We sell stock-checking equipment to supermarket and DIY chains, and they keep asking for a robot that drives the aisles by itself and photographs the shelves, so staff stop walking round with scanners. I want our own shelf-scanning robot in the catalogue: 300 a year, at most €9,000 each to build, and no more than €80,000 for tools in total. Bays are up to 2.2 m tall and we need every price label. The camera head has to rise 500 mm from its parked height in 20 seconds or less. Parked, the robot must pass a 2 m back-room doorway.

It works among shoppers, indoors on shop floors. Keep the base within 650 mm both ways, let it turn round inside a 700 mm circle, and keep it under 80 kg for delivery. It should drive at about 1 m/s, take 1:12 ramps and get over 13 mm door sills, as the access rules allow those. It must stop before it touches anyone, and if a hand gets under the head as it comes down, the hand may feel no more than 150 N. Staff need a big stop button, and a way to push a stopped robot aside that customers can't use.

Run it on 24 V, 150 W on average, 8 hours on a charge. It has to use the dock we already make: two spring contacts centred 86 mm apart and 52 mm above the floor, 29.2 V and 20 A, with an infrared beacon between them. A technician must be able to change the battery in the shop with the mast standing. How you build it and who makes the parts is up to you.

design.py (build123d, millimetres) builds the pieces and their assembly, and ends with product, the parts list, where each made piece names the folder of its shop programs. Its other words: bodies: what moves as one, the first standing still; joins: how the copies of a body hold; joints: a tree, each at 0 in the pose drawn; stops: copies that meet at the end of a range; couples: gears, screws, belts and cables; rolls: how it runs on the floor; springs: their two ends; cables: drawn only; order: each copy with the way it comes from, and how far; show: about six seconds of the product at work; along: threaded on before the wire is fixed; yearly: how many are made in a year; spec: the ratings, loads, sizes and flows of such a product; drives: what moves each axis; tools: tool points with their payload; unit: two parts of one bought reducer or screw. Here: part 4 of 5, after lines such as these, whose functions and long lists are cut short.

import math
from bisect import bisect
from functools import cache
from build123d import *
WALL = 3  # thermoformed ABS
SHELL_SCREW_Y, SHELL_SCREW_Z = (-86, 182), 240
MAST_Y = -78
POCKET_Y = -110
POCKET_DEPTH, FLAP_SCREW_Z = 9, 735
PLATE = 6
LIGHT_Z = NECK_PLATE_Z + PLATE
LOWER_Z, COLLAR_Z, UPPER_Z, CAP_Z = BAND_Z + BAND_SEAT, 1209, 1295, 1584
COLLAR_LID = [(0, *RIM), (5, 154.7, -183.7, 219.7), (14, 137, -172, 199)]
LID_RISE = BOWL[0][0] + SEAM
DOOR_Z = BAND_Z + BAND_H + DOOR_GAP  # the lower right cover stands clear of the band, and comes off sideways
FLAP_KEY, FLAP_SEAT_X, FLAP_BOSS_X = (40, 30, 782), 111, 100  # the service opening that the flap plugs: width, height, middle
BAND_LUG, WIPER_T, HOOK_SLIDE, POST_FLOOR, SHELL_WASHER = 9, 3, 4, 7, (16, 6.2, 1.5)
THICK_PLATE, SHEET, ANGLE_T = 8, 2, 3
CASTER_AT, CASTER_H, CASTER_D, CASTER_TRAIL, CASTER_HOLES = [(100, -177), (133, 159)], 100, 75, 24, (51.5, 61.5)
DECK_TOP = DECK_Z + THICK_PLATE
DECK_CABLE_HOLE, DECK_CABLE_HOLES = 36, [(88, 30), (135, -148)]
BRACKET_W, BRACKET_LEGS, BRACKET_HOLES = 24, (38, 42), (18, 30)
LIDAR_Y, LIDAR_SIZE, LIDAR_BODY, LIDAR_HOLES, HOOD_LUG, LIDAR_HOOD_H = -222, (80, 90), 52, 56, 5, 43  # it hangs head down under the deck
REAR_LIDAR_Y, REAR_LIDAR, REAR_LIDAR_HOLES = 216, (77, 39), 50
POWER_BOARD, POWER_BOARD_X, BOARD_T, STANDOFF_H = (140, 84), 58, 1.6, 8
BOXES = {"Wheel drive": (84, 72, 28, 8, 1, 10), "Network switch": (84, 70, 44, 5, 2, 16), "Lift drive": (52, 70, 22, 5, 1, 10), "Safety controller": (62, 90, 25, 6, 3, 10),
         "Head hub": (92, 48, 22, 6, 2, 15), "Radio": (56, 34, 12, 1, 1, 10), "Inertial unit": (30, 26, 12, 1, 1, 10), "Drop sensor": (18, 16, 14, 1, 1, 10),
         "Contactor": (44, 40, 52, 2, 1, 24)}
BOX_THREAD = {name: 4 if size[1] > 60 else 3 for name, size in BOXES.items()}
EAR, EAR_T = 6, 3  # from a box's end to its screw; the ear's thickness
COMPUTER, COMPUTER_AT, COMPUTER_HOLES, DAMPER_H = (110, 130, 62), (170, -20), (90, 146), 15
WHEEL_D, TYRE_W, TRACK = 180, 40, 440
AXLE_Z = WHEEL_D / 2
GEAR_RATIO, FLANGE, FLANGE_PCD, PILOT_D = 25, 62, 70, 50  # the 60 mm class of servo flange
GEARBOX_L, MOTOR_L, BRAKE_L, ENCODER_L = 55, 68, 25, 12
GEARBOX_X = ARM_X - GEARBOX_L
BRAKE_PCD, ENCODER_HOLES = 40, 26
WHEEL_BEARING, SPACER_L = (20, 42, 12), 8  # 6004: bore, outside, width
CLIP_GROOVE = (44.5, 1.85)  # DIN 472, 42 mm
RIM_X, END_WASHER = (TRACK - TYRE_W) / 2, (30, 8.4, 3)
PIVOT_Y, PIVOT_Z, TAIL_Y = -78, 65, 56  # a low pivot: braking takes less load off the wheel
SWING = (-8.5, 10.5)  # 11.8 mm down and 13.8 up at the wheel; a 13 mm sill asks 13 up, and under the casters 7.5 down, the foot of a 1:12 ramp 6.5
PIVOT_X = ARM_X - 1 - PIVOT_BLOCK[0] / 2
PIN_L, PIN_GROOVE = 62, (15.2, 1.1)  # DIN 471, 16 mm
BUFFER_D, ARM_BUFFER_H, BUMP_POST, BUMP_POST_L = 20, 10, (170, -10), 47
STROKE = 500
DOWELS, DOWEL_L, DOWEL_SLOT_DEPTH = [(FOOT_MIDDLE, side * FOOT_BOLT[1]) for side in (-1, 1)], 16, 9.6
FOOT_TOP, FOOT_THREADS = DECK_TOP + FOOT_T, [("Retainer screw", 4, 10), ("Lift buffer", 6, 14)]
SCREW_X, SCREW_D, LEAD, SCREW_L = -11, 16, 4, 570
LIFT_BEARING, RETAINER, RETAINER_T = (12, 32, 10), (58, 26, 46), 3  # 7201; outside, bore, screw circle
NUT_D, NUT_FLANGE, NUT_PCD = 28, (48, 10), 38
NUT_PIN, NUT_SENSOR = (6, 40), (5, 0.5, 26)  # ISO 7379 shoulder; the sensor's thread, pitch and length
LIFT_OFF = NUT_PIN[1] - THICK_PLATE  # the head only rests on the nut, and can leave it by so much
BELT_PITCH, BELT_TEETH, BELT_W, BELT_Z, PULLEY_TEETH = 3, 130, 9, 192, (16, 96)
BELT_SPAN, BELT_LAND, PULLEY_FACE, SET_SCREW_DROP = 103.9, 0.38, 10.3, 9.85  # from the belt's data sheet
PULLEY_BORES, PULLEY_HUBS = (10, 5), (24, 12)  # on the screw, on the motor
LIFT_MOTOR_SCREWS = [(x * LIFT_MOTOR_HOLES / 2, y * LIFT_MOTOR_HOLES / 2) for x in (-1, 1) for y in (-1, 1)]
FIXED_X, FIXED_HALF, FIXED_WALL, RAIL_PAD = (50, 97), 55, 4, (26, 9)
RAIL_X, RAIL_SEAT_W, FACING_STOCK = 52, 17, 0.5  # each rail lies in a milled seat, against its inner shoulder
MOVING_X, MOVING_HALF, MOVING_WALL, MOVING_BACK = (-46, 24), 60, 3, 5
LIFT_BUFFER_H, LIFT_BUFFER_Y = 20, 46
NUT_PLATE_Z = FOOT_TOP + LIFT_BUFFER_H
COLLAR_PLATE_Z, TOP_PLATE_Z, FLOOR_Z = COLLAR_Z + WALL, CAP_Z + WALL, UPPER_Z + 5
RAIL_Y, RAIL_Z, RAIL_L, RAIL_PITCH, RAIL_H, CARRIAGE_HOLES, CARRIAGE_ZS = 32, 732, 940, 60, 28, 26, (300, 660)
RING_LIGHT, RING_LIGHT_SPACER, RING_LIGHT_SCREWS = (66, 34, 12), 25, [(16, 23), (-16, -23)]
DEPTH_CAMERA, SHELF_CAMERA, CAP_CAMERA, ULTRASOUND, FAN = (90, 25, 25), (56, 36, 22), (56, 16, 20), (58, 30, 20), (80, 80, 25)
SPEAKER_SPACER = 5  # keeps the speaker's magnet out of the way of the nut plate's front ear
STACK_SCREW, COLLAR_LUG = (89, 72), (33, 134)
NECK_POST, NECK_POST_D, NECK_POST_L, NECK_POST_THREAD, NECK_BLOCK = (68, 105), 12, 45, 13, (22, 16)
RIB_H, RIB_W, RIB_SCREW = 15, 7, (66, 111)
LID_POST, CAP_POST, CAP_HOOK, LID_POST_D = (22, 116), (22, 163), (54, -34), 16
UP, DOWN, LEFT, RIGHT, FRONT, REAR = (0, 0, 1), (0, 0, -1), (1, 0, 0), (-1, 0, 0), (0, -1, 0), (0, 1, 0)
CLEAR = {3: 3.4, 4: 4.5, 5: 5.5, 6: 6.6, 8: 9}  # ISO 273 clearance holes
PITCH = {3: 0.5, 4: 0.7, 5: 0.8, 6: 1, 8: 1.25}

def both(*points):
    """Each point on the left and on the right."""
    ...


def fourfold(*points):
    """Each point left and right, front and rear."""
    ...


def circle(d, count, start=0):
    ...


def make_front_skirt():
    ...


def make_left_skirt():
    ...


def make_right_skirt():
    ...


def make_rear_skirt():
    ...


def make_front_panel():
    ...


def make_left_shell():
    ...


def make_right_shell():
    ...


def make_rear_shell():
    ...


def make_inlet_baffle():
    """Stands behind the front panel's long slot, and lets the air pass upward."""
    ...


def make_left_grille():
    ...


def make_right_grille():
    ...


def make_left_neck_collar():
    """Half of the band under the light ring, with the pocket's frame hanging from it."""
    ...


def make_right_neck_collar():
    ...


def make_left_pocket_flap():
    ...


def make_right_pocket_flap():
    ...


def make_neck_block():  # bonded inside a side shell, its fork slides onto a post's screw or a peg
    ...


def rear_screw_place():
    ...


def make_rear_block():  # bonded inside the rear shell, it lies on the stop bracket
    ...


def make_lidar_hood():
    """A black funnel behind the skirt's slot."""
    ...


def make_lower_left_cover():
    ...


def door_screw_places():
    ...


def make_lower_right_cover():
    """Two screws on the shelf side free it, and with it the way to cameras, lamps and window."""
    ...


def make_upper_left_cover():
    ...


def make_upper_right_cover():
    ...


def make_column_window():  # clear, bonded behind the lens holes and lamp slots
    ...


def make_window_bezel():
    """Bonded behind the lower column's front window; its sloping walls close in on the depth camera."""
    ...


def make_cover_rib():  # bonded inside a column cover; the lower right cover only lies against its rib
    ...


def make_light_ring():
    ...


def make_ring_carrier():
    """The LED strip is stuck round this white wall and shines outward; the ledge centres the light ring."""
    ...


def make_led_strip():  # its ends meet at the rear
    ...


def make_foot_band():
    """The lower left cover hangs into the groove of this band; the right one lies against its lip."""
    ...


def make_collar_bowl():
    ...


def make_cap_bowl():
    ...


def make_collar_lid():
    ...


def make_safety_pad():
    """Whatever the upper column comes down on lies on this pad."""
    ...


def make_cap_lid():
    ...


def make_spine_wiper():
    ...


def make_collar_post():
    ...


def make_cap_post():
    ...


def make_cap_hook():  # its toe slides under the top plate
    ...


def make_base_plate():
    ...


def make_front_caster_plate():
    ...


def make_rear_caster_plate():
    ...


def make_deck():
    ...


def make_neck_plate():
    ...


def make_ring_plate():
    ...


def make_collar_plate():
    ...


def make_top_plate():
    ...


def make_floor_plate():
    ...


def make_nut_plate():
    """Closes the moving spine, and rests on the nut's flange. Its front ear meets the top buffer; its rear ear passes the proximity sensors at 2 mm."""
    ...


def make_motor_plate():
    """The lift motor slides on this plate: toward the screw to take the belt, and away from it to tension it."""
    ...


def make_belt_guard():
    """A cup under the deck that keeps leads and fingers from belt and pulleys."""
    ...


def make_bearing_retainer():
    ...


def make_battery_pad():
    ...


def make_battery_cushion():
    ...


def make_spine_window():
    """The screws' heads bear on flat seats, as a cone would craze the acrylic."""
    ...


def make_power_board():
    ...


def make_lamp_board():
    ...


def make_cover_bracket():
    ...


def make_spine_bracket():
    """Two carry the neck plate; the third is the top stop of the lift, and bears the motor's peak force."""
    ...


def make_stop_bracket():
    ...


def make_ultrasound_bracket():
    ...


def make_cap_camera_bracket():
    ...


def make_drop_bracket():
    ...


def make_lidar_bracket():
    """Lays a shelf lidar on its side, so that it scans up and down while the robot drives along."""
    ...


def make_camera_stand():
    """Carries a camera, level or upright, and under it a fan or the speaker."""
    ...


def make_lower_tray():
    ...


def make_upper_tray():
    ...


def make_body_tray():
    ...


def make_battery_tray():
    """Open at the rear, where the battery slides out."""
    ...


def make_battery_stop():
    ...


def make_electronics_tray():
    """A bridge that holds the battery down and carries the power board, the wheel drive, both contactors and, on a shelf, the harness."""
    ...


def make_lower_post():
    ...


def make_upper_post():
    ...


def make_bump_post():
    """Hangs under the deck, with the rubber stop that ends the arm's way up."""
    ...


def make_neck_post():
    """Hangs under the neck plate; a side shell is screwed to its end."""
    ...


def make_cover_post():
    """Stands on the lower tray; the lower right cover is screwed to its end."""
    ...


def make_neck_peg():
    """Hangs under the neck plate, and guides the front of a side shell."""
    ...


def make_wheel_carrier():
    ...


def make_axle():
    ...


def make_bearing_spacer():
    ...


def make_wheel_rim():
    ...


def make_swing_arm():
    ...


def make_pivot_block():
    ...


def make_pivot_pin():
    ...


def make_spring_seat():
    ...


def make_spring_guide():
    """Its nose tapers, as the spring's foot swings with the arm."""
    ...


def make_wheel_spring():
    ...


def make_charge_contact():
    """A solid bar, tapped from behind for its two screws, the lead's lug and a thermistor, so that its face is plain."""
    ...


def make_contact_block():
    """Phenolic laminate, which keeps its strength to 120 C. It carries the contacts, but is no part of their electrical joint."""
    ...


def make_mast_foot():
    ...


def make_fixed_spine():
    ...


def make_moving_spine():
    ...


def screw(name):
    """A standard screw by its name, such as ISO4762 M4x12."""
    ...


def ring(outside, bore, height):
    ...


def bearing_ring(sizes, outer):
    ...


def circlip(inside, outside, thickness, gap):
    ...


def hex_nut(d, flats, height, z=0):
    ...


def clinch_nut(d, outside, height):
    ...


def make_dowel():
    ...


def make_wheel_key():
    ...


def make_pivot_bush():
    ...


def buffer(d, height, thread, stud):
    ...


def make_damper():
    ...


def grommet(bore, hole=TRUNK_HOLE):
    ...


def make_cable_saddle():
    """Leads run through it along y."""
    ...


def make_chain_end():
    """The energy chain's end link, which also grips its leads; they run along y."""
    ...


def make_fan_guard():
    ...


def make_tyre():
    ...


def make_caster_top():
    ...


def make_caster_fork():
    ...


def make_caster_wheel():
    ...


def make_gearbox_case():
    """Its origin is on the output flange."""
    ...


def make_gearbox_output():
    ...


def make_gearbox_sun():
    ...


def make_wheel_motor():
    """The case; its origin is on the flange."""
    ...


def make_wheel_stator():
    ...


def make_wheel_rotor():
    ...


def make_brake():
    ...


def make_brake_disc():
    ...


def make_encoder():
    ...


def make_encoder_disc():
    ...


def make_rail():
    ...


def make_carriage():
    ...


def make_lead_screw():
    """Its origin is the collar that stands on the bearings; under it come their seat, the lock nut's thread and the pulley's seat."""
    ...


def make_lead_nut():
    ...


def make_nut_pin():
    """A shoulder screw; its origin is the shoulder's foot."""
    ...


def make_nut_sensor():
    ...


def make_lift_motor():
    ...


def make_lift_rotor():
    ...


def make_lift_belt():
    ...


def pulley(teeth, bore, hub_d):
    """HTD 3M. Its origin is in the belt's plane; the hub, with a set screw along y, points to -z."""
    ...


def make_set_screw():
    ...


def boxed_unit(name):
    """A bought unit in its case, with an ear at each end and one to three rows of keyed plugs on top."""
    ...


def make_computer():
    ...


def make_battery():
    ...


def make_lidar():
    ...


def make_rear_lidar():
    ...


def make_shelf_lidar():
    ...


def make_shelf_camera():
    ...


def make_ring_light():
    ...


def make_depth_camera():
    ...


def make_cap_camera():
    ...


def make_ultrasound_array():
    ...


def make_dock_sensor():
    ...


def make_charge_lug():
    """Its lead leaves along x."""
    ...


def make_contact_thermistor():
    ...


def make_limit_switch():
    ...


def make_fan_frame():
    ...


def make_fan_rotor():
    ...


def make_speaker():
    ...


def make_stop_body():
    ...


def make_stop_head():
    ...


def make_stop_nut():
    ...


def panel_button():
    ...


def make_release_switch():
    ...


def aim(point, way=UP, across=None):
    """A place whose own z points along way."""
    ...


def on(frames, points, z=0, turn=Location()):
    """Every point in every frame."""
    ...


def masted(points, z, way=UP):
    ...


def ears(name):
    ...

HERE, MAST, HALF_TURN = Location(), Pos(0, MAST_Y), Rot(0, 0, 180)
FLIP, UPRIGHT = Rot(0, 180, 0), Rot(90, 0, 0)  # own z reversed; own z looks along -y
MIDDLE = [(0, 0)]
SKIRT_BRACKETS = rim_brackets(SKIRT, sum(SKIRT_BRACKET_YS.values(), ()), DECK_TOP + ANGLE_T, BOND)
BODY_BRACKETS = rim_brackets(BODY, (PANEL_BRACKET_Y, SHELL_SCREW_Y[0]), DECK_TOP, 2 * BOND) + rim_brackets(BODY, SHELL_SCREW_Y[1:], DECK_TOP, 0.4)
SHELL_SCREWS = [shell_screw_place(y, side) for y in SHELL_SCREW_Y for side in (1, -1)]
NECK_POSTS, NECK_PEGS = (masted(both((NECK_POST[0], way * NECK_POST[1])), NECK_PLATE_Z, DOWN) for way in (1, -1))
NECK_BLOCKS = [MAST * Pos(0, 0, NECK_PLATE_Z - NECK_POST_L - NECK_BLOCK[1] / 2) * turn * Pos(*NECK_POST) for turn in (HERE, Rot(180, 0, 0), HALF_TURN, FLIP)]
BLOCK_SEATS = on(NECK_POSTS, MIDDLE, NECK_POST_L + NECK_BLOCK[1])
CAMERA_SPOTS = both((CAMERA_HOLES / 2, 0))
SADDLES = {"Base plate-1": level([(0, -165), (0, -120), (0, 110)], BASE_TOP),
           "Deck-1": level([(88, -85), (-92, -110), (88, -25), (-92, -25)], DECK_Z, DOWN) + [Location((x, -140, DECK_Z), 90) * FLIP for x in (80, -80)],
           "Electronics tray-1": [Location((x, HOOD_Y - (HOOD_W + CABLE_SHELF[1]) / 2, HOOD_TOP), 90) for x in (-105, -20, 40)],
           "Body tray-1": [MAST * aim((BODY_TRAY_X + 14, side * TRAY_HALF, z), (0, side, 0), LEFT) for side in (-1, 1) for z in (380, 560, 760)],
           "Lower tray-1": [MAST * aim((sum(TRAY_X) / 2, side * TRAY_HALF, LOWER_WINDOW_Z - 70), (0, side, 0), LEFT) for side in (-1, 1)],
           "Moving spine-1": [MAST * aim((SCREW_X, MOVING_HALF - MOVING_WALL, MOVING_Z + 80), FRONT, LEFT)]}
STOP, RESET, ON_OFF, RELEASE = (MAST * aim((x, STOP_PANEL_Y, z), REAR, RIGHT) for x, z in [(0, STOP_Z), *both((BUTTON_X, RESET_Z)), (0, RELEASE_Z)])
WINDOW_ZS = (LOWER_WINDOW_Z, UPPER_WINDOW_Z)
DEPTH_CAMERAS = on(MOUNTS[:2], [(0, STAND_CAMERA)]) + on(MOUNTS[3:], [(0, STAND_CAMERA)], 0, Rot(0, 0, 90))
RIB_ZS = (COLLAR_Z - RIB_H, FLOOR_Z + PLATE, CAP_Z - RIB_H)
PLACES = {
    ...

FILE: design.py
    # covers
    **dict.fromkeys(("Front skirt", "Left skirt", "Right skirt", "Rear skirt", "Front panel", "Inlet baffle", "Left shell", "Right shell", "Rear shell", "Rear block",
                     "Left grille", "Right grille", "Left pocket flap", "Right pocket flap"), [HERE]),
    "Cover bracket": [bracket * FLIP for bracket in SKIRT_BRACKETS] + BODY_BRACKETS,
    "Bracket screw": on(SKIRT_BRACKETS, [(0, y) for y in BRACKET_HOLES]) + on(BODY_BRACKETS, [(0, y) for y in BRACKET_HOLES], ANGLE_T),
    "Shell washer": [*SHELL_SCREWS, rear_screw_place(), *BLOCK_SEATS],
    "Shell nut": [bracket * aim((0, ANGLE_T, SHELL_SCREW_Z - DECK_TOP), REAR) for bracket in BODY_BRACKETS[2:]],
    "Rear screw": on([rear_screw_place()], MIDDLE, SHELL_WASHER[2]),

    "Neck block screw": on(BLOCK_SEATS, MIDDLE, SHELL_WASHER[2]),
    "Neck post": NECK_POSTS,
    "Neck peg": NECK_PEGS,
    "Neck post screw": masted(fourfold(NECK_POST), LIGHT_Z),
    "Shell screw": on(SHELL_SCREWS, MIDDLE, SHELL_WASHER[2]),
    "Neck block": NECK_BLOCKS,
    "Neck screw": masted(fourfold(COLLAR_LUG), LIGHT_Z),
    "Flap screw": [aim((side * FLAP_SEAT_X, POCKET_Y, FLAP_SCREW_Z), (side, 0, 0)) for side in (1, -1)],
    "Lower left cover": masted(MIDDLE, LOWER_Z),
    "Lower right cover": masted(MIDDLE, DOOR_Z),
    "Cover screw": [MAST * Pos(0, 0, DOOR_Z) * place for place in door_screw_places()],
    **dict.fromkeys(("Upper left cover", "Upper right cover"), masted(MIDDLE, UPPER_Z)),
    "Column window": [MAST * Pos(0, 0, z) for z in WINDOW_ZS],
    "Window bezel": on(DEPTH_CAMERAS[2:], MIDDLE, DEPTH_CAMERA[2] + 1),
    "Cover rib": [MAST * Pos(0, 0, z) * turn for z in RIB_ZS for turn in (HERE, HALF_TURN)],
    "Rib screw": masted(fourfold(RIB_SCREW), COLLAR_PLATE_Z + PLATE) + masted(fourfold(RIB_SCREW), FLOOR_Z, DOWN) + masted(fourfold(RIB_SCREW), TOP_PLATE_Z + PLATE),
    "Collar bowl": masted(MIDDLE, COLLAR_Z),
    "Collar plate": masted(MIDDLE, COLLAR_PLATE_Z),
    "Collar lid": masted(MIDDLE, COLLAR_Z + LID_RISE),
    "Safety pad": masted(MIDDLE, COLLAR_Z + LID_RISE + COLLAR_LID[-1][0]),
    "Collar post": masted(fourfold(LID_POST), COLLAR_PLATE_Z + PLATE),
    "Collar post screw": masted(fourfold(LID_POST), COLLAR_PLATE_Z + PLATE + POST_FLOOR),
    "Spine wiper": masted(MIDDLE, COLLAR_Z + LID_RISE + COLLAR_LID[-1][0] - WALL - WIPER_T),
    "Floor plate": masted(MIDDLE, FLOOR_Z),
    "Cap bowl": masted(MIDDLE, CAP_Z),
    "Top plate": masted(MIDDLE, TOP_PLATE_Z),
    "Cap lid": masted(MIDDLE, CAP_Z + LID_RISE),
    "Cap post": masted(both(CAP_POST), TOP_PLATE_Z + PLATE),
    "Cap hook": masted(both(CAP_HOOK), TOP_PLATE_Z + PLATE),
    "Cap screw": masted(both(CAP_POST), CAP_Z, DOWN),
}
PLACES |= {f"{name} screw": ears(name) for name in BOXES}
PLACES["Clinch nut"] += on(ears("Wheel drive"), MIDDLE, -EAR_T - SHEET, FLIP)
SCREWS = {"Lower post screw": "ISO7380 M6x20", "Upper post screw": "ISO7380 M6x20", "Pivot screw": "ISO7380 M6x16", "Caster plate screw": "ISO10642 M6x20", "Deck screw": "ISO10642 M6x20",
          "Guide screw": "ISO10642 M6x20", "Bump post screw": "ISO10642 M6x20", "Lug screw with thread lock": "ISO4762 M5x8", "Spine window screw": "ISO7380 M3x8",
          "Caster screw": "ISO7380 M6x10", "Lidar screw": "ISO10642 M4x16", "Rear lidar screw": "ISO7380 M3x12", "Lidar hood screw": "ISO7380 M4x12",
          "Block screw": "ISO4762 M4x35", "Contact screw": "ISO7380 M4x20", "Drop bracket screw": "ISO7380 M4x8", "Motor screw": "ISO4762 M4x16", "Brake screw": "ISO4762 M3x30",
          "Encoder screw": "ISO4762 M3x16", "Carrier screw": "ISO4762 M5x35", "End screw with thread lock": "ISO7380 M8x20", "Seat screw": "ISO4762 M5x16", "Battery tray screw": "ISO7380 M4x8",
          "Hood screw": "ISO7380 M4x8", "Board screw": "ISO7380 M3x6", "Computer screw": "ISO7380 M4x8", "Stand screw": "ISO7380 M4x8", "Speaker screw": "TAPPING 4.2x16",
          "Fan screw": "TAPPING 4.2x32", "Foot bolt": "ISO4762 M8x35", "Retainer screw": "ISO7380 M4x12", "Lift motor screw": "ISO10642 M3x10", "Motor plate screw": "ISO7380 M6x12",
          "Spine screw": "ISO4762 M6x35", "Nut plate screw": "ISO7380 M6x20", "Spine top screw": "ISO10642 M6x20", "Rail screw": "ISO4762 M4x16", "Carriage screw": "ISO4762 M4x10",
          "Spine bracket screw": "ISO7380 M4x10", "Limit switch screw": "ISO7380 M3x12", "Spine camera screw": "ISO10642 M3x10", "Tray screw": "ISO7380 M4x12",
          "Camera screw": "ISO7380 M3x6", "Lamp screw": "TAPPING 2.9x9.5", "Sensor bracket screw": "ISO7380 M4x6", "Shelf lidar screw": "ISO7380 M3x12",
          "Neck plate screw": "ISO7380 M6x12", "Stop bracket screw": "ISO7380 M6x12", "Stack screw": "ISO4762 M4x35", "Belt guard screw": "ISO4762 M4x35",
          "Battery stop screw": "ISO7380 M4x10", "Fixed chain screw": "ISO7380 M3x12", "Moving chain screw": "ISO7380 M3x6", "Ring light screw": "ISO4762 M3x35",
          "Cover post screw": "ISO7380 M4x12", "Cover screw": "ISO7380 M4x12", "Lidar bracket screw": "ISO7380 M4x6",
          "Bracket screw": "ISO7380 M4x12", "Neck post screw": "ISO7380 M4x16", "Neck screw": "TAPPING 4.2x16", "Flap screw": "TAPPING 2.9x13", "Rib screw": "TAPPING 4.2x19",
          "Shell screw": "ISO7380 M6x12", "Rear screw": "ISO7380 M6x20", "Neck block screw": "ISO7380 M6x30",  # on rubber washers, so bought with a locking patch
          "Collar post screw": "ISO7380 M4x12", "Cap screw": "TAPPING 4.2x19", **{f"{name} screw": f"ISO7380 M{d}x8" for name, d in BOX_THREAD.items()}}


def placed(name, piece):
    return [place * piece for place in PLACES[name]]


def screws(name):
    return placed(name, screw(SCREWS[name]))


if __name__ == "__main__":
    assembly = Compound(children=[
        *placed("Base plate", make_base_plate()),  # Base plate
        *placed("Lower post", make_lower_post()),  # Lower post
        *placed("Upper post", make_upper_post()),  # Upper post
        *screws("Lower post screw"),  # Lower post screw
        *screws("Upper post screw"),  # Upper post screw
        *screws("Caster plate screw"),  # Caster plate screw
        *screws("Deck screw"),  # Deck screw
        *placed("Front caster plate", make_front_caster_plate()),  # Front caster plate
        *placed("Rear caster plate", make_rear_caster_plate()),  # Rear caster plate
        *placed("Caster top", make_caster_top()),  # Caster top
        *placed("Caster fork", make_caster_fork()),  # Caster fork
        *placed("Caster wheel", make_caster_wheel()),  # Caster wheel
        *screws("Caster screw"),  # Caster screw
        *placed("Deck", make_deck()),  # Deck
        *placed("Lidar", make_lidar()),  # Lidar
        *screws("Lidar screw"),  # Lidar screw
        *placed("Rear lidar", make_rear_lidar()),  # Rear lidar
        *screws("Rear lidar screw"),  # Rear lidar screw
        *placed("Deck grommet", grommet(DECK_CABLE_HOLE - 6, DECK_CABLE_HOLE)),  # Deck grommet
        *placed("Cable saddle", make_cable_saddle()),  # Cable saddle
        *placed("Lidar hood", make_lidar_hood()),  # Lidar hood
        *screws("Lidar hood screw"),  # Lidar hood screw
        *placed("Contact block", make_contact_block()),  # Contact block
        *screws("Block screw"),  # Block screw
        *placed("Charge contact", make_charge_contact()),  # Charge contact
        *screws("Contact screw"),  # Contact screw
        *placed("Charge lug", make_charge_lug()),  # Charge lug
        *screws("Lug screw with thread lock"),  # Lug screw with thread lock
        *placed("Contact thermistor", make_contact_thermistor()),  # Contact thermistor
        *placed("Dock sensor", make_dock_sensor()),  # Dock sensor
        *placed("Drop sensor", boxed_unit("Drop sensor")),  # Drop sensor
        *placed("Inertial unit", boxed_unit("Inertial unit")),  # Inertial unit
        *placed("Drop bracket", make_drop_bracket()),  # Drop bracket
        *screws("Drop bracket screw"),  # Drop bracket screw
        *placed("Pivot block", make_pivot_block()),  # Pivot block
        *screws("Pivot screw"),  # Pivot screw
        *placed("Pivot dowel", make_dowel()),  # Pivot dowel
        *placed("Pivot bush", make_pivot_bush()),  # Pivot bush
        *placed("Pivot pin", make_pivot_pin()),  # Pivot pin
        *placed("Pin circlip", circlip(PIN_GROOVE[0], 19.6, 1, 3.3)),  # Pin circlip
        *placed("Swing arm", make_swing_arm()),  # Swing arm
        *placed("Gearbox case", make_gearbox_case()),  # Gearbox case
        *placed("Gearbox sun", make_gearbox_sun()),  # Gearbox sun
        *placed("Gearbox output", make_gearbox_output()),  # Gearbox output
        *placed("Wheel motor", make_wheel_motor()),  # Wheel motor
        *placed("Wheel stator", make_wheel_stator()),  # Wheel stator
        *placed("Wheel rotor", make_wheel_rotor()),  # Wheel rotor
        *screws("Motor screw"),  # Motor screw
        *placed("Brake", make_brake()),  # Brake
        *placed("Brake disc", make_brake_disc()),  # Brake disc
        *screws("Brake screw"),  # Brake screw
        *placed("Encoder", make_encoder()),  # Encoder
        *placed("Encoder disc", make_encoder_disc()),  # Encoder disc
        *screws("Encoder screw"),  # Encoder screw
        *placed("Wheel carrier", make_wheel_carrier()),  # Wheel carrier
        *screws("Carrier screw"),  # Carrier screw
        *placed("Wheel bearing outer ring", bearing_ring(WHEEL_BEARING, outer=True)),  # Wheel bearing outer ring
        *placed("Wheel bearing inner ring", bearing_ring(WHEEL_BEARING, outer=False)),  # Wheel bearing inner ring
        *placed("Bearing circlip", circlip(36.3, CLIP_GROOVE[0], 1.75, 7.1)),  # Bearing circlip
        *placed("Axle", make_axle()),  # Axle
        *placed("Bearing spacer", make_bearing_spacer()),  # Bearing spacer
        *placed("Wheel key", make_wheel_key()),  # Wheel key
        *placed("Wheel rim", make_wheel_rim()),  # Wheel rim
        *placed("Tyre", make_tyre()),  # Tyre
        *placed("End washer", ring(*END_WASHER)),  # End washer
        *screws("End screw with thread lock"),  # End screw with thread lock
        *placed("Spring seat", make_spring_seat()),  # Spring seat
        *screws("Seat screw"),  # Seat screw
        *placed("Wheel spring", make_wheel_spring()),  # Wheel spring
        *placed("Spring guide", make_spring_guide()),  # Spring guide
        *screws("Guide screw"),  # Guide screw
        *placed("Bump post", make_bump_post()),  # Bump post
        *screws("Bump post screw"),  # Bump post screw
        *placed("Bump buffer", buffer(BUFFER_D, ARM_BUFFER_H, 6, PLATE)),  # Bump buffer
        *placed("Droop buffer", buffer(BUFFER_D, ARM_BUFFER_H, 6, PLATE)),  # Droop buffer
        *placed("Battery tray", make_battery_tray()),  # Battery tray
        *screws("Battery tray screw"),  # Battery tray screw
        *placed("Battery pad", make_battery_pad()),  # Battery pad
        *placed("Battery cushion", make_battery_cushion()),  # Battery cushion
        *placed("Battery", make_battery()),  # Battery
        *placed("Battery stop", make_battery_stop()),  # Battery stop
        *screws("Battery stop screw"),  # Battery stop screw
        *placed("Electronics tray", make_electronics_tray()),  # Electronics tray
        *screws("Hood screw"),  # Hood screw
        *placed("Board standoff", ring(4.2, 3, STANDOFF_H)),  # Board standoff
        *placed("Power board", make_power_board()),  # Power board
        *screws("Board screw"),  # Board screw
        *placed("Wheel drive", boxed_unit("Wheel drive")),  # Wheel drive
        *placed("Contactor", boxed_unit("Contactor")),  # Contactor
        *screws("Contactor screw"),  # Contactor screw
        *placed("Network switch", boxed_unit("Network switch")),  # Network switch
        *placed("Lift drive", boxed_unit("Lift drive")),  # Lift drive
        *placed("Safety controller", boxed_unit("Safety controller")),  # Safety controller
        *placed("Damper", make_damper()),  # Damper
        *placed("Computer", make_computer()),  # Computer
        *screws("Computer screw"),  # Computer screw
        *placed("Camera stand", make_camera_stand()),  # Camera stand
        *screws("Stand screw"),  # Stand screw
        *placed("Speaker spacer", ring(8, CLEAR[4], SPEAKER_SPACER)),  # Speaker spacer
        *placed("Speaker", make_speaker()),  # Speaker
        *screws("Speaker screw"),  # Speaker screw
        *placed("Fan frame", make_fan_frame()),  # Fan frame
        *placed("Fan rotor", make_fan_rotor()),  # Fan rotor
        *placed("Fan guard", make_fan_guard()),  # Fan guard
        *screws("Fan screw"),  # Fan screw
        *placed("Mast foot", make_mast_foot()),  # Mast foot
        *screws("Foot bolt"),  # Foot bolt
        *placed("Dowel", make_dowel()),  # Dowel
        *placed("Lift bearing outer ring", bearing_ring(LIFT_BEARING, outer=True)),  # Lift bearing outer ring
        *placed("Lift bearing inner ring", bearing_ring(LIFT_BEARING, outer=False)),  # Lift bearing inner ring
        *placed("Bearing retainer", make_bearing_retainer()),  # Bearing retainer
        *screws("Retainer screw"),  # Retainer screw
        *placed("Lead screw", make_lead_screw()),  # Lead screw
        *placed("Bearing nut with thread lock", hex_nut(12, 18, 6)),  # Bearing nut with thread lock
        *placed("Lead nut", make_lead_nut()),  # Lead nut
        *placed("Nut pin", make_nut_pin()),  # Nut pin
        *placed("Nut sensor with thread lock", make_nut_sensor()),  # Nut sensor with thread lock
        *placed("Nut plate", make_nut_plate()),  # Nut plate
        *placed("Lift motor", make_lift_motor()),  # Lift motor
        *placed("Lift rotor", make_lift_rotor()),  # Lift rotor
        *screws("Lift motor screw"),  # Lift motor screw
        *placed("Motor plate", make_motor_plate()),  # Motor plate
        *screws("Motor plate screw"),  # Motor plate screw
        *placed("Screw pulley", pulley(PULLEY_TEETH[1], PULLEY_BORES[0], PULLEY_HUBS[0])),  # Screw pulley
        *placed("Motor pulley", pulley(PULLEY_TEETH[0], PULLEY_BORES[1], PULLEY_HUBS[1])),  # Motor pulley
        *placed("Set screw with thread lock", make_set_screw()),  # Set screw with thread lock
        *placed("Lift belt", make_lift_belt()),  # Lift belt
        *placed("Belt guard", make_belt_guard()),  # Belt guard
        *screws("Belt guard screw"),  # Belt guard screw
        *placed("Chain end", make_chain_end()),  # Chain end
        *placed("Chain spacer", ring(6, 3.2, MOVING_HALF - FIXED_HALF)),  # Chain spacer
        *screws("Fixed chain screw"),  # Fixed chain screw
        *screws("Moving chain screw"),  # Moving chain screw
        *placed("Lift buffer", buffer(BUFFER_D, LIFT_BUFFER_H, 6, 10)),  # Lift buffer
        *placed("Fixed spine", make_fixed_spine()),  # Fixed spine
        *placed("Moving spine", make_moving_spine()),  # Moving spine
        *screws("Spine screw"),  # Spine screw
        *screws("Nut plate screw"),  # Nut plate screw
        *screws("Spine top screw"),  # Spine top screw
        *placed("Rail", make_rail()),  # Rail
        *screws("Rail screw"),  # Rail screw
        *placed("Carriage", make_carriage()),  # Carriage
        *screws("Carriage screw"),  # Carriage screw
        *placed("Spine bracket", make_spine_bracket()),  # Spine bracket
        *screws("Spine bracket screw"),  # Spine bracket screw
        *placed("Limit switch", make_limit_switch()),  # Limit switch
        *screws("Limit switch screw"),  # Limit switch screw
        *placed("Spine window", make_spine_window()),  # Spine window
        *screws("Spine window screw"),  # Spine window screw
        *screws("Spine camera screw"),  # Spine camera screw
        *placed("Body tray", make_body_tray()),  # Body tray
        *placed("Lower tray", make_lower_tray()),  # Lower tray
        *placed("Upper tray", make_upper_tray()),  # Upper tray
        *placed("Clinch nut", clinch_nut(4, 7.9, 2)),  # Clinch nut
        *placed("Shell nut", clinch_nut(6, 11, 4)),  # Shell nut
        *screws("Tray screw"),  # Tray screw
        *placed("Shelf camera", make_shelf_camera()),  # Shelf camera
        *placed("Depth camera", make_depth_camera()),  # Depth camera
        *placed("Ultrasound array", make_ultrasound_array()),  # Ultrasound array
        *placed("Cap camera", make_cap_camera()),  # Cap camera
        *screws("Camera screw"),  # Camera screw
        *placed("Lamp board", make_lamp_board()),  # Lamp board
        *screws("Lamp screw"),  # Lamp screw
        *placed("Ring light", make_ring_light()),  # Ring light
        *placed("Ring light spacer", ring(6, 3.2, RING_LIGHT_SPACER)),  # Ring light spacer
        *screws("Ring light screw"),  # Ring light screw
        *placed("Cover post", make_cover_post()),  # Cover post
        *screws("Cover post screw"),  # Cover post screw
        *screws("Cover screw"),  # Cover screw
        *placed("Ultrasound bracket", make_ultrasound_bracket()),  # Ultrasound bracket
        *placed("Cap camera bracket", make_cap_camera_bracket()),  # Cap camera bracket
        *screws("Sensor bracket screw"),  # Sensor bracket screw
        *placed("Shelf lidar", make_shelf_lidar()),  # Shelf lidar
        *screws("Shelf lidar screw"),  # Shelf lidar screw
        *placed("Lidar bracket", make_lidar_bracket()),  # Lidar bracket
        *screws("Lidar bracket screw"),  # Lidar bracket screw
        *placed("Head hub", boxed_unit("Head hub")),  # Head hub
        *placed("Radio", boxed_unit("Radio")),  # Radio
        *placed("Neck plate", make_neck_plate()),  # Neck plate
        *screws("Neck plate screw"),  # Neck plate screw
        *placed("Stop bracket", make_stop_bracket()),  # Stop bracket
        *screws("Stop bracket screw"),  # Stop bracket screw
        *placed("Stop button", make_stop_body()),  # Stop button
        *placed("Stop head", make_stop_head()),  # Stop head
        *placed("Stop nut", make_stop_nut()),  # Stop nut
        *placed("Reset button", panel_button()),  # Reset button
        *placed("Reset nut", hex_nut(16, 18, 3, -PLATE - 3)),  # Reset nut
        *placed("Power button", panel_button()),  # Power button
        *placed("Power nut", hex_nut(16, 18, 3, -PLATE - 3)),  # Power nut
        *placed("Release switch", make_release_switch()),  # Release switch
        *placed("Release nut", hex_nut(16, 18, 3, -PLATE - 3)),  # Release nut
        *placed("Ring carrier", make_ring_carrier()),  # Ring carrier
        *placed("LED strip", make_led_strip()),  # LED strip
        *placed("Light ring", make_light_ring()),  # Light ring
        *placed("Ring plate", make_ring_plate()),  # Ring plate
        *placed("Foot band", make_foot_band()),  # Foot band
        *screws("Stack screw"),  # Stack screw
        *placed("Front skirt", make_front_skirt()),  # Front skirt
        *placed("Left skirt", make_left_skirt()),  # Left skirt
        *placed("Right skirt", make_right_skirt()),  # Right skirt
        *placed("Rear skirt", make_rear_skirt()),  # Rear skirt
        *placed("Front panel", make_front_panel()),  # Front panel
        *placed("Inlet baffle", make_inlet_baffle()),  # Inlet baffle
        *placed("Left shell", make_left_shell()),  # Left shell
        *placed("Right shell", make_right_shell()),  # Right shell
        *placed("Rear shell", make_rear_shell()),  # Rear shell
        *placed("Rear block", make_rear_block()),  # Rear block
        *screws("Rear screw"),  # Rear screw
        *placed("Left grille", make_left_grille()),  # Left grille
        *placed("Right grille", make_right_grille()),  # Right grille
        *placed("Left neck collar", make_left_neck_collar()),  # Left neck collar
        *placed("Right neck collar", make_right_neck_collar()),  # Right neck collar
        *placed("Left pocket flap", make_left_pocket_flap()),  # Left pocket flap
        *placed("Right pocket flap", make_right_pocket_flap()),  # Right pocket flap
        *placed("Cover bracket", make_cover_bracket()),  # Cover bracket
        *screws("Bracket screw"),  # Bracket screw
        *placed("Grommet", grommet(14)),  # Grommet
        *placed("Trunk grommet", grommet(7)),  # Trunk grommet
        *placed("Shell washer", ring(*SHELL_WASHER)),  # Shell washer
        *screws("Shell screw"),  # Shell screw
        *placed("Neck block", make_neck_block()),  # Neck block
        *screws("Neck block screw"),  # Neck block screw
        *placed("Neck post", make_neck_post()),  # Neck post
        *placed("Neck peg", make_neck_peg()),  # Neck peg
        *screws("Neck post screw"),  # Neck post screw
        *screws("Neck screw"),  # Neck screw
        *screws("Flap screw"),  # Flap screw
        *placed("Lower left cover", make_lower_left_cover()),  # Lower left cover
        *placed("Lower right cover", make_lower_right_cover()),  # Lower right cover
        *placed("Upper left cover", make_upper_left_cover()),  # Upper left cover
        *placed("Upper right cover", make_upper_right_cover()),  # Upper right cover
        *placed("Column window", make_column_window()),  # Column window
        *placed("Window bezel", make_window_bezel()),  # Window bezel
        *placed("Cover rib", make_cover_rib()),  # Cover rib
        *screws("Rib screw"),  # Rib screw
        *placed("Collar bowl", make_collar_bowl()),  # Collar bowl
        *placed("Collar plate", make_collar_plate()),  # Collar plate
        *placed("Collar lid", make_collar_lid()),  # Collar lid
        *placed("Safety pad", make_safety_pad()),  # Safety pad
        *placed("Collar post", make_collar_post()),  # Collar post
        *screws("Collar post screw"),  # Collar post screw
        *placed("Spine wiper", make_spine_wiper()),  # Spine wiper
        *placed("Floor plate", make_floor_plate()),  # Floor plate
        *placed("Cap bowl", make_cap_bowl()),  # Cap bowl
        *placed("Top plate", make_top_plate()),  # Top plate
        *placed("Cap lid", make_cap_lid()),  # Cap lid
        *placed("Cap post", make_cap_post()),  # Cap post
        *placed("Cap hook", make_cap_hook()),  # Cap hook
        *screws("Cap screw"),  # Cap screw
        *screws("Wheel drive screw"),  # Wheel drive screw
        *screws("Network switch screw"),  # Network switch screw
        *screws("Lift drive screw"),  # Lift drive screw
        *screws("Safety controller screw"),  # Safety controller screw
        *screws("Head hub screw"),  # Head hub screw
        *screws("Radio screw"),  # Radio screw
        *screws("Inertial unit screw"),  # Inertial unit screw
        *screws("Drop sensor screw"),  # Drop sensor screw
    ])


# ---------------------------------------------------------------- the product
def every(*names):
    return [f"{name}-{k + 1}" for name in names for k in range(len(PLACES[name]))]


def share(k, *names, of=2):
    """The k-th of equal shares of each piece's copies: 0 is left or front, 1 right or rear."""
    return [copy for name in names for size in [len(PLACES[name]) // of] for copy in every(name)[k * size:(k + 1) * size]]


def made(material, finish, *names):
    return {name: {"folder": name.lower().replace(" ", "_"), "material": material, "finish": finish} for name in names}


def bought(what, material, finish, grams, threads=(), **more):
    return {"bought": what, "material": material, "finish": finish, "grams": grams, **({"threads": list(threads)} if threads else {}), **more}


def thread(d, points, start, end, male=False, pitch=None):
    return [{"male": male, "d": d, "pitch": pitch or PITCH[d], "from": [x, y, start], "to": [x, y, end]} for x, y in points]


def set_screw_thread(k):
    return [{"male": False, "d": 3, "pitch": PITCH[3], "from": [0, PULLEY_BORES[k] / 2, -SET_SCREW_DROP], "to": [0, PULLEY_HUBS[k] / 2, -SET_SCREW_DROP]}]


BODY_GREY, LIGHT_GREY, CHARCOAL, SLATE = "#8b8c82", "#b4b2aa", "#333230", "#6c6d66"
GEARBOX = "planetary gearbox 25:1, two stages, 62 mm flange, keyed 14 mm shaft, 25 N m"
WHEEL_MOTOR = "brushless motor 24 V 150 W, 0.48 N m at 3000 rpm, 60 mm flange, Hall sensors, rear shaft"
BRAKE = "spring-applied brake 0.2 N m, 24 V 7 W, bore 6, with encoder holes"
ENCODER = "optical kit encoder, 1000 lines, 5 V, bore 6"
CASTER = "swivel castor 75 x 25 polyurethane, short trail of 24, plate 77 x 67 with 6.6 mm holes, 75 kg"
GUIDE = "profile rail 15 x 940 with two carriages, 11.4 kN"
LEAD_SCREW = "lead screw Tr16 x 4 with collar, machined end and flanged bronze nut, flange tapped M5"
LIFT_DRIVE_MOTOR = "brushless motor 24 V 60 W, 0.19 N m at 3000 rpm, NEMA 17 face, with encoder"
ANGULAR_BEARING = "angular contact ball bearing 7201 B, 12 x 32 x 10, sealed"
STOP_BUTTON = "one-piece emergency stop button 22 mm, 40 mm head, twist release, 3 NC, 24 V 3 A"
RESET_BUTTON = "stainless reset button 16 mm, momentary, 24 V 3 A"
POWER_BUTTON = "stainless on/off button 16 mm, latching, 24 V 3 A"
RELEASE_SWITCH = "key switch 16 mm, spring return, key removable only at rest, 1 NO, 24 V 3 A"
COOLING_FAN = "axial fan 80 x 80 x 25 with closed corners, 24 V 2.4 W, 64 m3/h"
SENSOR_THREADS = thread(3, CAMERA_SPOTS, 0, 6.5)
PIECES = {
    **made("ABS", f"{CHARCOAL} plastic", "Front skirt", "Left skirt", "Right skirt", "Rear skirt"),
    **made("ABS", f"{BODY_GREY} plastic", "Front panel", "Left shell", "Right shell", "Rear shell"),
    **made("ABS", f"{LIGHT_GREY} plastic", "Lower left cover", "Lower right cover", "Upper left cover", "Upper right cover", "Collar bowl", "Collar lid", "Cap bowl", "Cap lid"),
    **made("PETG", f"{LIGHT_GREY} paint", "Left neck collar", "Right neck collar", "Foot band"),
    **made("ABS", f"{SLATE} paint", "Left pocket flap", "Right pocket flap", "Left grille", "Right grille"),
    **made("ABS", f"{LIGHT_GREY} paint", "Window bezel"),
    **made("PETG", "black plastic", "Inlet baffle", "Lidar hood", "Belt guard"),
    **made("phenolic laminate", "black plastic", "Contact block"),
    **made("PETG", "white plastic", "Ring carrier"),
    **made("ABS", "black plastic", "Neck block", "Rear block", "Cover rib", "Collar post", "Cap post", "Cap hook"),
    **made("PETG", "clear", "Column window"),
    **made("acrylic", "clear", "Spine window"),
    **made("acrylic", "#19e3a5 plastic", "Light ring"),
    **made("felt", "dark grey felt", "Spine wiper"),
    **made("rubber", "black rubber", "Battery pad"),
    **made("foam", "black foam", "Battery cushion"),
    **made("aluminium 6061-T6", "black paint", "Neck plate", "Ring plate", "Front caster plate"),
    **made("aluminium 6061-T6", "aluminium", "Base plate", "Rear caster plate", "Deck", "Collar plate", "Top plate", "Floor plate", "Nut plate", "Motor plate", "Bearing retainer",
           "Lower post", "Upper post", "Bump post", "Wheel carrier", "Wheel rim", "Swing arm", "Pivot block", "Mast foot", "Spring seat", "Spring guide", "Neck post", "Neck peg", "Cover post"),
    **made("aluminium 6063-T6", "anodised aluminium", "Fixed spine", "Moving spine"),
    **made("aluminium 5052-H32", "aluminium", "Camera stand", "Body tray", "Lower tray", "Upper tray", "Ultrasound bracket", "Cap camera bracket", "Drop bracket", "Lidar bracket"),
    **made("mild steel S235", "zinc steel", "Cover bracket", "Spine bracket", "Stop bracket", "Battery tray", "Battery stop", "Electronics tray"),
    **made("steel C45", "blackened steel", "Axle", "Pivot pin", "Bearing spacer"),
    **made("spring steel", "spring steel", "Wheel spring"),
    **made("brass C360", "nickel", "Charge contact"),
    **made("FR4", "green", "Power board"),
    **made("FR4", "white", "Lamp board"),
    **{name: {"bought": standard} for name, standard in SCREWS.items()},
    "Dowel": {"bought": f"ISO2338 6x{DOWEL_L}"},
    "Pivot dowel": {"bought": f"ISO2338 6x{DOWEL_L}"},
    "Clinch nut": {"bought": "CLINCH M4"},
    "Shell nut": {"bought": "CLINCH M6"},
    "Board standoff": {"bought": f"STANDOFF M3x{STANDOFF_H}"},
    "Bearing nut with thread lock": {"bought": "ISO4035 M12x1"},
    "Set screw with thread lock": {"bought": "ISO4026 M3x4"},
    "Wheel bearing outer ring": {"bought": "BEARING 6004"},
    "Wheel bearing inner ring": {"bought": "BEARING 6004"},
    "Lift bearing outer ring": bought(ANGULAR_BEARING, "bearing steel", "ground steel", 25),
    "Lift bearing inner ring": bought(ANGULAR_BEARING, "bearing steel", "ground steel", 12),
    "Pivot bush": bought("flanged composite bush 16 x 18 x 12, flange 24", "mild steel strip with sintered bronze and PTFE lining", "tin-plated steel", 6.3),
    "Pin circlip": bought("circlip for a 16 mm shaft, DIN 471", "spring steel", "blackened spring steel", 0.8, flexible=True),
    "Bearing circlip": bought("bore circlip DIN 472 42 x 1.75, groove 44.5 x 1.85", "spring steel", "blackened spring steel", 5.4, flexible=True),
    "Wheel key": bought("parallel key DIN6885 A 6 x 6 x 14, steel C45", "steel C45", "bright steel", 3.6),
    "End washer": bought("large washer 8.4 x 30 x 3", "mild steel S235", "zinc steel", 15),
    "Trunk grommet": bought("split strain-relief grommet for an 18 mm hole, grips a 7 mm cable", "rubber EPDM", "black rubber", 2),
    "Grommet": bought("push-in cable grommet for an 18 mm hole, bore 14", "rubber EPDM", "black rubber", 1),
    "Shell washer": bought("rubber washer 6.2 x 16 x 1.5", "rubber EPDM", "black rubber", 0.3),
    "Deck grommet": bought("push-in cable grommet for a 36 mm hole, bore 30", "rubber EPDM", "black rubber", 4),
    "Cable saddle": bought("self-adhesive cable saddle, opening 18 x 14", "PA6", "black plastic", 1.4),
    "Chain end": bought("end link with strain relief of an energy chain 14 x 14, bend radius 42, 530 long", "PA6", "black plastic", 30),
    "Chain spacer": bought("nylon spacer sleeve 3.2 x 6 x 5", "PA6", "white plastic", 0.1),
    "Ring light spacer": bought("aluminium spacer 3.2 x 6 x 25", "aluminium", "aluminium", 1.4),
    "Nut pin": bought("shoulder screw ISO 7379, 6 x 40, M5", "alloy steel", "blackened steel", 13, thread(5, MIDDLE, 0, -9.5, male=True)),
    "Tyre": bought("polyurethane tyre 180 x 40 x 150 for bonding, 85 Shore A, 150 kg", "polyurethane rubber", "dark grey rubber", 420),
    **{name: bought("rubber stop 20 x 10, one M6 stud", "rubber", "black rubber", 10, thread(6, MIDDLE, 0, -PLATE, male=True)) for name in ("Droop buffer", "Bump buffer")},
    "Lift buffer": bought("rubber stop 20 x 20, one M6 stud", "rubber", "black rubber", 14, thread(6, MIDDLE, 0, -10, male=True)),
    "Damper": bought("rubber mount 15 x 15, M4 stud and tapped hole", "rubber", "black rubber", 7.6,
                     thread(4, MIDDLE, 0, -THICK_PLATE, male=True) + thread(4, MIDDLE, DAMPER_H, DAMPER_H - 6)),
    "Caster top": bought(CASTER, "zinc steel", "zinc steel", 153),
    "Caster fork": bought(CASTER, "zinc steel", "zinc steel", 194),
    "Caster wheel": bought(CASTER, "polyurethane", "grey rubber", 87),
    "Gearbox case": bought(GEARBOX, "steel", "black paint", 660,
                           thread(5, circle(FLANGE_PCD, 4, 45), 0, -13) + thread(4, circle(FLANGE_PCD, 4, 45), -GEARBOX_L, 11 - GEARBOX_L)),
    "Gearbox sun": bought(GEARBOX, "steel", "ground steel", 35),
    "Gearbox output": bought(GEARBOX, "steel", "ground steel", 305),
    "Wheel motor": bought(WHEEL_MOTOR, "aluminium", "black paint", 240, thread(3, circle(BRAKE_PCD, 3, 90), -MOTOR_L, 7 - MOTOR_L)),
    "Wheel stator": bought(WHEEL_MOTOR, "electrical steel and copper", "copper", 430),
    "Wheel rotor": bought(WHEEL_MOTOR, "steel and magnets", "ground steel", 230),
    "Brake": bought(BRAKE, "mild steel S235", "zinc steel", 177, thread(3, both((ENCODER_HOLES / 2, 0)), BRAKE_L, BRAKE_L - 6)),
    "Brake disc": bought(BRAKE, "steel hub, aluminium disc with linings", "black paint", 13),
    "Encoder": bought(ENCODER, "PC", "black plastic", 14),
    "Encoder disc": bought(ENCODER, "aluminium", "aluminium", 2),
    "Rail": bought(GUIDE, "bearing steel", "ground steel", 1363),
    "Carriage": bought(GUIDE, "bearing steel", "ground steel", 180, thread(4, fourfold((CARRIAGE_HOLES / 2, CARRIAGE_HOLES / 2)), RAIL_H, RAIL_H - 6)),
    "Lead screw": bought(LEAD_SCREW, "steel C45", "bright steel", 750, thread(12, MIDDLE, -2 * LIFT_BEARING[2], -28, male=True, pitch=1)),
    "Lead nut": bought(LEAD_SCREW, "phosphor bronze", "bronze", 250, thread(5, circle(NUT_PCD, 2), 0, -NUT_FLANGE[1])),
    "Lift motor": bought(LIFT_DRIVE_MOTOR, "aluminium", "black paint", 380, thread(3, LIFT_MOTOR_SCREWS, 0, -7)),
    "Lift rotor": bought(LIFT_DRIVE_MOTOR, "steel and magnets", "ground steel", 140),
    "Screw pulley": bought("timing pulley HTD 3M, 96 teeth, 9 mm belt, bore 10", "aluminium 6061", "aluminium", 220, set_screw_thread(0)),
    "Motor pulley": bought("timing pulley HTD 3M, 16 teeth, 9 mm belt, bore 5, one set screw", "aluminium 6061", "aluminium", 6.6, set_screw_thread(1)),
    "Lift belt": bought("timing belt round-tooth 3 mm, 9 wide, endless, 390 long, 130 teeth", "rubber", "black rubber", 7.6, flexible=True),
    "Battery": bought("LiFePO4 battery 25.6 V 50 Ah with protection board, thermistor, two more thermistor inputs, 40 A fuse, and a gauge with CAN output", "ABS", "#2b4a7a plastic", 11500),
    "Computer": bought("fanless robot computer 24 V 45 W with GPU", "aluminium", "dark grey paint", 1400),
    "Wheel drive": bought("two-channel brushless servo drive 24 V, 2 x 20 A peak, with safe torque off, separate logic supply and encoder outputs", "aluminium", "black paint", 260),
    "Lift drive": bought("brushless servo drive 24 V, 10 A peak, with safe torque off and separate logic supply", "aluminium", "black paint", 110),
    "Safety controller": bought("safety controller 24 V 3 W, 24 inputs, two encoder inputs with speed monitoring, 8 safe signal outputs and 4 of 2 A", "PC", "yellow plastic", 190),
    "Contactor": bought("DC contactor 50 A at 48 V, with mirror contact, coil 24 V 2 W with suppressor", "PA6", "black plastic", 150),
    "Network switch": bought("network switch 24 V 6 W, 8 ports with power over Ethernet", "steel", "dark blue paint", 380),
    "Head hub": bought("sensor hub 24 V 4 W: Ethernet uplink, three ports with power over Ethernet, five USB ports, two switched 24 V outputs of 0.5 A", "aluminium", "black paint", 140),
    "Radio": bought("Wi-Fi radio 5 V 2 W with two aerials", "ABS", "black plastic", 55),
    "Inertial unit": bought("inertial sensor unit, six axes, 5 V 0.3 W", "aluminium", "orange paint", 22),
    "Drop sensor": bought("time-of-flight drop sensor 24 V 0.3 W, 1 m", "ABS", "black plastic", 9),
    "Charge lug": bought("bare ring terminal 4 mm2, M5", "copper", "tin-plated copper", 1.5),
    "Contact thermistor": bought("screw-in thermistor 10 k, M4 x 6, insulated from its body", "brass", "nickel", 2, thread(4, MIDDLE, 0, -6, male=True)),
    "Dock sensor": bought("infrared dock sensor 6 mm, 5 V 0.1 W", "PC", "black plastic", 2),
    "Safety pad": bought("pressure-sensitive safety mat cut to shape, 8 thick, four-wire, 24 V, trips at 25 N", "polyurethane rubber", f"{LIGHT_GREY} rubber", 330),
    "Nut sensor with thread lock": bought("inductive proximity sensor M5 x 0.5, 24 V, 1.5 mm range", "stainless steel 304", "stainless steel", 4,
                                          thread(NUT_SENSOR[0], MIDDLE, 0, NUT_SENSOR[2], male=True, pitch=NUT_SENSOR[1])),
    "Limit switch": bought("inductive proximity sensor 24 V with two safe outputs, factor 1: 4 mm range on aluminium too", "PA6", "orange plastic", 8),
    "Lidar": bought("safety laser scanner (2D lidar) 24 V 6 W, switched protective fields to 3 m, warning field, two safe outputs, Ethernet", "aluminium", "black paint", 600,
                    thread(4, fourfold((LIDAR_HOLES / 2, LIDAR_HOLES / 2)), 0, 10)),

    "Rear lidar": bought("2D lidar 24 V 3 W, 10 m, field output, Ethernet", "PC", "black plastic", 230, thread(3, fourfold((REAR_LIDAR_HOLES / 2, REAR_LIDAR_HOLES / 2)), 0, 8)),
    "LED strip": bought("green dotless COB LED strip 8 wide, 815 long, self-adhesive, constant current, 24 V to 30 V, 3 W", "silicone", "#19e3a5 plastic", 16),
    "Ring light": bought("white LED ring light 66 x 34, constant current, 24 V to 30 V, 4 W", "aluminium", "white plastic", 55, thread(3, RING_LIGHT_SCREWS, 0, 10)),
    "Shelf lidar": bought("small 2D lidar 5 V 1 W, 12 m", "PC", "black plastic", 47),
    "Shelf camera": bought("machine vision camera 20 MP with lens, 3 W over Ethernet", "aluminium", "black paint", 125, SENSOR_THREADS),
    "Depth camera": bought("stereo depth camera 5 V 2 W, USB", "aluminium", "black paint", 75, SENSOR_THREADS),
    "Cap camera": bought("compact depth camera 5 V 1.5 W, USB", "aluminium", "black paint", 30, SENSOR_THREADS),
    "Ultrasound array": bought("ultrasound sensor array 40 kHz, 5 V 0.2 W", "ABS", "black plastic", 28, SENSOR_THREADS),
    "Fan frame": bought(COOLING_FAN, "pbt, glass-filled", "black plastic", 50),
    "Fan rotor": bought(COOLING_FAN, "pbt, glass-filled, on a steel ring magnet", "dark grey plastic", 30),
    "Fan guard": bought("stamped finger guard for an 80 mm fan, 6 mm gaps", "zinc steel", "zinc steel", 22),
    "Speaker": bought("loudspeaker 80 x 80 x 23, 8 ohm, 5 W", "zinc steel", "black paint", 150),
    "Speaker spacer": bought("aluminium spacer 4.5 x 8 x 5", "aluminium", "aluminium", 0.5),
    "Stop button": bought(STOP_BUTTON, "pa6", "yellow plastic", 30, thread(22, MIDDLE, -0.5, -13, male=True, pitch=1.5)),
    "Stop head": bought(STOP_BUTTON, "pa6", "red plastic", 14),
    "Stop nut": bought(STOP_BUTTON, "pa6", "grey plastic", 4, thread(22, MIDDLE, -PLATE, -PLATE - 6, pitch=1.5)),
    "Reset button": bought(RESET_BUTTON, "stainless steel 304", "stainless steel", 16, thread(16, MIDDLE, 0, -15, male=True, pitch=1)),
    "Reset nut": bought(RESET_BUTTON, "nickel brass", "nickel", 2.4, thread(16, MIDDLE, -PLATE, -PLATE - 3, pitch=1)),
    "Power button": bought(POWER_BUTTON, "stainless steel 304", "stainless steel", 16, thread(16, MIDDLE, 0, -15, male=True, pitch=1)),
    "Power nut": bought(POWER_BUTTON, "nickel brass", "nickel", 2.4, thread(16, MIDDLE, -PLATE, -PLATE - 3, pitch=1)),
    "Release switch": bought(RELEASE_SWITCH, "stainless steel 304", "stainless steel", 16, thread(16, MIDDLE, 0, -15, male=True, pitch=1)),
    "Release nut": bought(RELEASE_SWITCH, "nickel brass", "nickel", 2.4, thread(16, MIDDLE, -PLATE, -PLATE - 3, pitch=1)),
}

SIDES = ("left", "right")
CORNERS = ("front left", "front right", "rear left", "rear right")
BODIES = {"chassis": ["Base plate-1"]}
for k, side in enumerate(SIDES):
    BODIES[f"{side} arm"] = share(k, "Swing arm", "Pivot pin", "Pin circlip", "Gearbox case", "Wheel motor", "Wheel stator", "Motor screw", "Brake", "Brake screw", "Encoder",
                                  "Encoder screw", "Wheel carrier", "Carrier screw", "Wheel bearing outer ring", "Bearing circlip", "Spring seat", "Seat screw")
    BODIES[f"{side} wheel"] = share(k, "Axle", "Gearbox output", "Wheel bearing inner ring", "Bearing spacer", "Wheel key", "Wheel rim", "Tyre", "End washer", "End screw with thread lock")
    BODIES[f"{side} rotor"] = share(k, "Wheel rotor", "Gearbox sun", "Brake disc", "Encoder disc")
for k, corner in enumerate(CORNERS):
    BODIES[f"{corner} fork"] = share(k, "Caster fork", of=4)
    BODIES[f"{corner} caster"] = share(k, "Caster wheel", of=4)
BODIES["lead screw"] = every("Lead screw", "Lift bearing inner ring", "Bearing nut with thread lock", "Screw pulley") + ["Set screw with thread lock-1"]
BODIES["lift rotor"] = every("Lift rotor", "Motor pulley") + ["Set screw with thread lock-2"]
BODIES["stop head"] = every("Stop head")
BODIES["lift nut"] = every("Lead nut", "Nut pin")
BODIES["head"] = [
    *every("Moving spine", "Nut plate", "Nut sensor with thread lock", "Nut plate screw", "Carriage", "Carriage screw", "Spine window", "Spine camera screw", "Upper tray", "Floor plate",
           "Top plate", "Upper left cover", "Upper right cover", "Cap bowl", "Cap lid", "Cap post", "Cap hook", "Cap screw", "Cap camera", "Cap camera bracket", "Head hub",
           "Head hub screw", "Radio", "Radio screw", "Moving chain screw", "Spine window screw"),
    *share(1, "Spine top screw", "Lamp board", "Lamp screw", "Column window", "Shelf lidar", "Shelf lidar screw", "Lidar bracket", "Lidar bracket screw", "Chain end"),
    *share(2, "Clinch nut", "Tray screw", of=3), *every("Grommet")[10:], "Deck grommet-5", every("Cable saddle")[-1],
    *every("Shelf camera")[4:], *every("Camera screw")[8:12], *every("Camera screw")[22:], *every("Sensor bracket screw")[4:], *every("Cover rib")[2:], *every("Rib screw")[4:]]


def joined(how, host, copies):
    return [[copy, host, how] for copy in copies]


def paired(how, name, host):
    """Each copy of a piece with the copy of its host that it belongs to."""
    count = len(PLACES[host])
    return [[copy, f"{host}-{k + 1}", how] for k in range(count) for copy in share(k, name, of=count)]


BRACKETS = every("Cover bracket")
SADDLE_HOSTS = [host for host, places in SADDLES.items() for _ in places]
# Brackets, blocks and ribs are bonded in a fixture that holds the cover by its trimmed edges and each of them by its screw holes
GLUED = {"Front skirt-1": BRACKETS[:4], "Left skirt-1": BRACKETS[4:8:2], "Right skirt-1": BRACKETS[5:8:2], "Rear skirt-1": BRACKETS[8:12],
         "Front panel-1": BRACKETS[12:14] + ["Inlet baffle-1"], "Left shell-1": share(0, "Neck block") + ["Left grille-1"],
         "Right shell-1": share(1, "Neck block") + ["Right grille-1"], "Rear shell-1": ["Rear block-1"],
         "Lower left cover-1": ["Cover rib-1"], "Lower right cover-1": ["Column window-1", "Window bezel-1"],
         "Upper left cover-1": ["Cover rib-3", "Cover rib-5"], "Upper right cover-1": ["Cover rib-4", "Cover rib-6", "Column window-2"],
         "Collar lid-1": every("Collar post", "Spine wiper"), "Cap lid-1": every("Cap post", "Cap hook"),
         "Battery tray-1": ["Battery pad-1"], "Electronics tray-1": ["Battery cushion-1"], "Contact block-1": ["Dock sensor-1"], "Ring carrier-1": ["LED strip-1"]}
SADDLED = {host: [f"Cable saddle-{k + 1}" for k, at in enumerate(SADDLE_HOSTS) if at == host] for host in SADDLES}
GROMMETS = {"Neck plate-1": every("Grommet")[:2], "Ring plate-1": every("Grommet")[2:4], "Collar plate-1": ["Grommet-5"], "Fixed spine-1": every("Trunk grommet") + every("Grommet")[5:10],
            "Moving spine-1": ["Grommet-11"], "Top plate-1": ["Grommet-12", "Deck grommet-5"], "Deck-1": every("Deck grommet")[:4]}
DRIVE_NUTS = every("Clinch nut")[-2:]
TRAYS = ("Body tray-1", "Lower tray-1", "Upper tray-1")
JOINS = [*[join for host, copies in (*GLUED.items(), *SADDLED.items()) for join in joined("glue", host, copies)],
         ["Safety pad-1", "Collar lid-1", "glue"], *joined("press", "Base plate-1", every("Pivot dowel")),
         *paired("press", "Pivot bush", "Pivot block"), *paired("press", "Pivot pin", "Swing arm"), *paired("glue", "Tyre", "Wheel rim"),
         *[join for host, copies in GROMMETS.items() for join in joined("press", host, copies)],
         *joined("press", "Deck-1", every("Dowel")), *joined("press", "Electronics tray-1", every("Board standoff") + DRIVE_NUTS),
         *[[nut, host, "press"] for nut, host in zip(every("Shell nut"), BRACKETS[14:])],
         *[join for k, host in enumerate(TRAYS) for join in joined("press", host, share(k, "Clinch nut", of=3))]]


def hinge(name, parent, moves, at, axis, **more):
    return {"name": name, "type": "hinge", "on": parent, "moves": moves, "at": list(at), "axis": list(axis), **more}


JOINTS = [{"name": "lift", "type": "slide", "on": "chassis", "moves": "lift nut", "at": [RAIL_X, MAST_Y, RAIL_Z], "axis": list(UP), "range": [0, STROKE]},
          {"name": "lift-off", "type": "slide", "on": "lift nut", "moves": "head", "at": [SCREW_X, MAST_Y, NUT_PLATE_Z], "axis": list(UP), "range": [0, LIFT_OFF], "holds_by": "hand"},
          hinge("lead screw", "chassis", "lead screw", (SCREW_X, MAST_Y, FOOT_TOP - LIFT_BEARING[2]), UP),
          hinge("lift rotor", "chassis", "lift rotor", (SCREW_X, MAST_Y + BELT_SPAN, FOOT_TOP), UP),
          {"name": "stop", "type": "slide", "on": "chassis", "moves": "stop head", "at": list(STOP.position), "axis": list(FRONT), "range": [0, 5]}]
for side, sign in zip(SIDES, (1, -1)):
    JOINTS += [hinge(f"{side} swing", "chassis", f"{side} arm", (sign * PIVOT_X, PIVOT_Y, PIVOT_Z), LEFT, range=list(SWING)),
               hinge(f"{side} wheel", f"{side} arm", f"{side} wheel", (sign * TRACK / 2, 0, AXLE_Z), LEFT),
               hinge(f"{side} rotor", f"{side} arm", f"{side} rotor", (sign * (GEARBOX_X - MOTOR_L / 2), 0, AXLE_Z), LEFT)]
for corner, (x, y) in zip(CORNERS, both(*CASTER_AT)):
    JOINTS += [hinge(f"{corner} swivel", "chassis", f"{corner} fork", (x, y, CASTER_H - 7), UP),
               hinge(f"{corner} caster", f"{corner} fork", f"{corner} caster", (x, y + CASTER_TRAIL, CASTER_D / 2), LEFT)]


def put(copies, way=UP, travel=60):
    return [{"put": [copies] if isinstance(copies, str) else copies, "from": [round(v, 4) for v in way], "travel": travel}]


def swing_in(name, *path):
    return [{"put": [name], "path": [list(move) for move in path]}]


def own_axis(copy):
    name, number = copy.rsplit("-", 1)
    return Plane(PLACES[name][int(number) - 1]).z_dir


def fit(copies, travel=40):
    """Each copy comes in along its own axis, as a screw does."""
    ways = {}
    for copy in copies:
        ways.setdefault(tuple(round(v, 4) + 0 for v in own_axis(copy)), []).append(copy)
    return [step for way, some in ways.items() for step in put(some, way, travel)]


def group(name, first, *steps):
    return [{"group": name, "steps": [{"put": [first]}, *sum(steps, [])]}]


def camera_steps(*cameras):
    """Cameras and ultrasound arrays go on from the front, and are screwed from behind."""
    screwed = every("Shelf camera")[:-1] + every("Depth camera", "Ultrasound array", "Cap camera")
    return fit(cameras) + fit([copy for camera in cameras for copy in share(screwed.index(camera), "Camera screw", of=len(screwed))], 12)


def unit_steps(*names):
    return [step for name in names for step in fit(every(name)) + fit(every(f"{name} screw"))]


def drive_steps(k):
    side, out = SIDES[k], Vector(LEFT) * (1 - 2 * k)
    outer, inner, spacer = (share(k, name) for name in ("Wheel bearing outer ring", "Wheel bearing inner ring", "Bearing spacer"))
    return [*group(f"{side} pivot", f"Pivot block-{k + 1}", fit(share(k, "Pivot bush"))), *put(f"@{side} pivot"), *fit(share(k, "Pivot screw")),
            *group(f"{side} drive", f"Swing arm-{k + 1}", put(share(k, "Pivot pin"), out, 80), put(share(k, "Gearbox case", "Gearbox sun", "Gearbox output"), -out),
                   group(f"{side} hub", f"Wheel carrier-{k + 1}",
                         group(f"{side} axle", f"Axle-{k + 1}", put([outer[0], inner[0]], out, 70), put(spacer[0], out), put([outer[1], inner[1]], out)),
                         put(f"@{side} axle", -out, 90), put(share(k, "Bearing circlip"), -out, 30)),
                   put(f"@{side} hub", out), fit(share(k, "Carrier screw")),
                   put(share(k, "Wheel motor", "Wheel stator", "Wheel rotor"), -out), fit(share(k, "Motor screw"), 20),
                   put(share(k, "Brake", "Brake disc"), -out), fit(share(k, "Brake screw")), put(share(k, "Encoder", "Encoder disc"), -out), fit(share(k, "Encoder screw")),
                   put(spacer[1], out), fit(share(k, "Wheel key")), put(share(k, "Spring seat")), fit(share(k, "Seat screw")),
                   group(f"{side} wheel", f"Wheel rim-{k + 1}", put(share(k, "Tyre"), out)), put(f"@{side} wheel", out),
                   put(share(k, "End washer"), out), fit(share(k, "End screw with thread lock"))),
            *swing_in(f"@{side} drive", out * PIN_L, (0, 0, 200)), *put(share(k, "Pin circlip"), -out, 10)]


def caster_steps(k, name, *steps):
    casters = [put(share(corner, "Caster top", "Caster fork", "Caster wheel", of=4), DOWN) for corner in (2 * k, 2 * k + 1)]
    return group(name, every("Front caster plate", "Rear caster plate")[k], *casters, fit(share(k, "Caster screw"), 110),
                 put(share(k, "Upper post")), fit(share(k, "Upper post screw")), *steps) + put(f"@{name}", UP, 150)


def ring_light_steps(k):
    return fit(share(k, "Ring light spacer")) + fit(share(k, "Ring light")) + fit(share(k, "Ring light screw"))
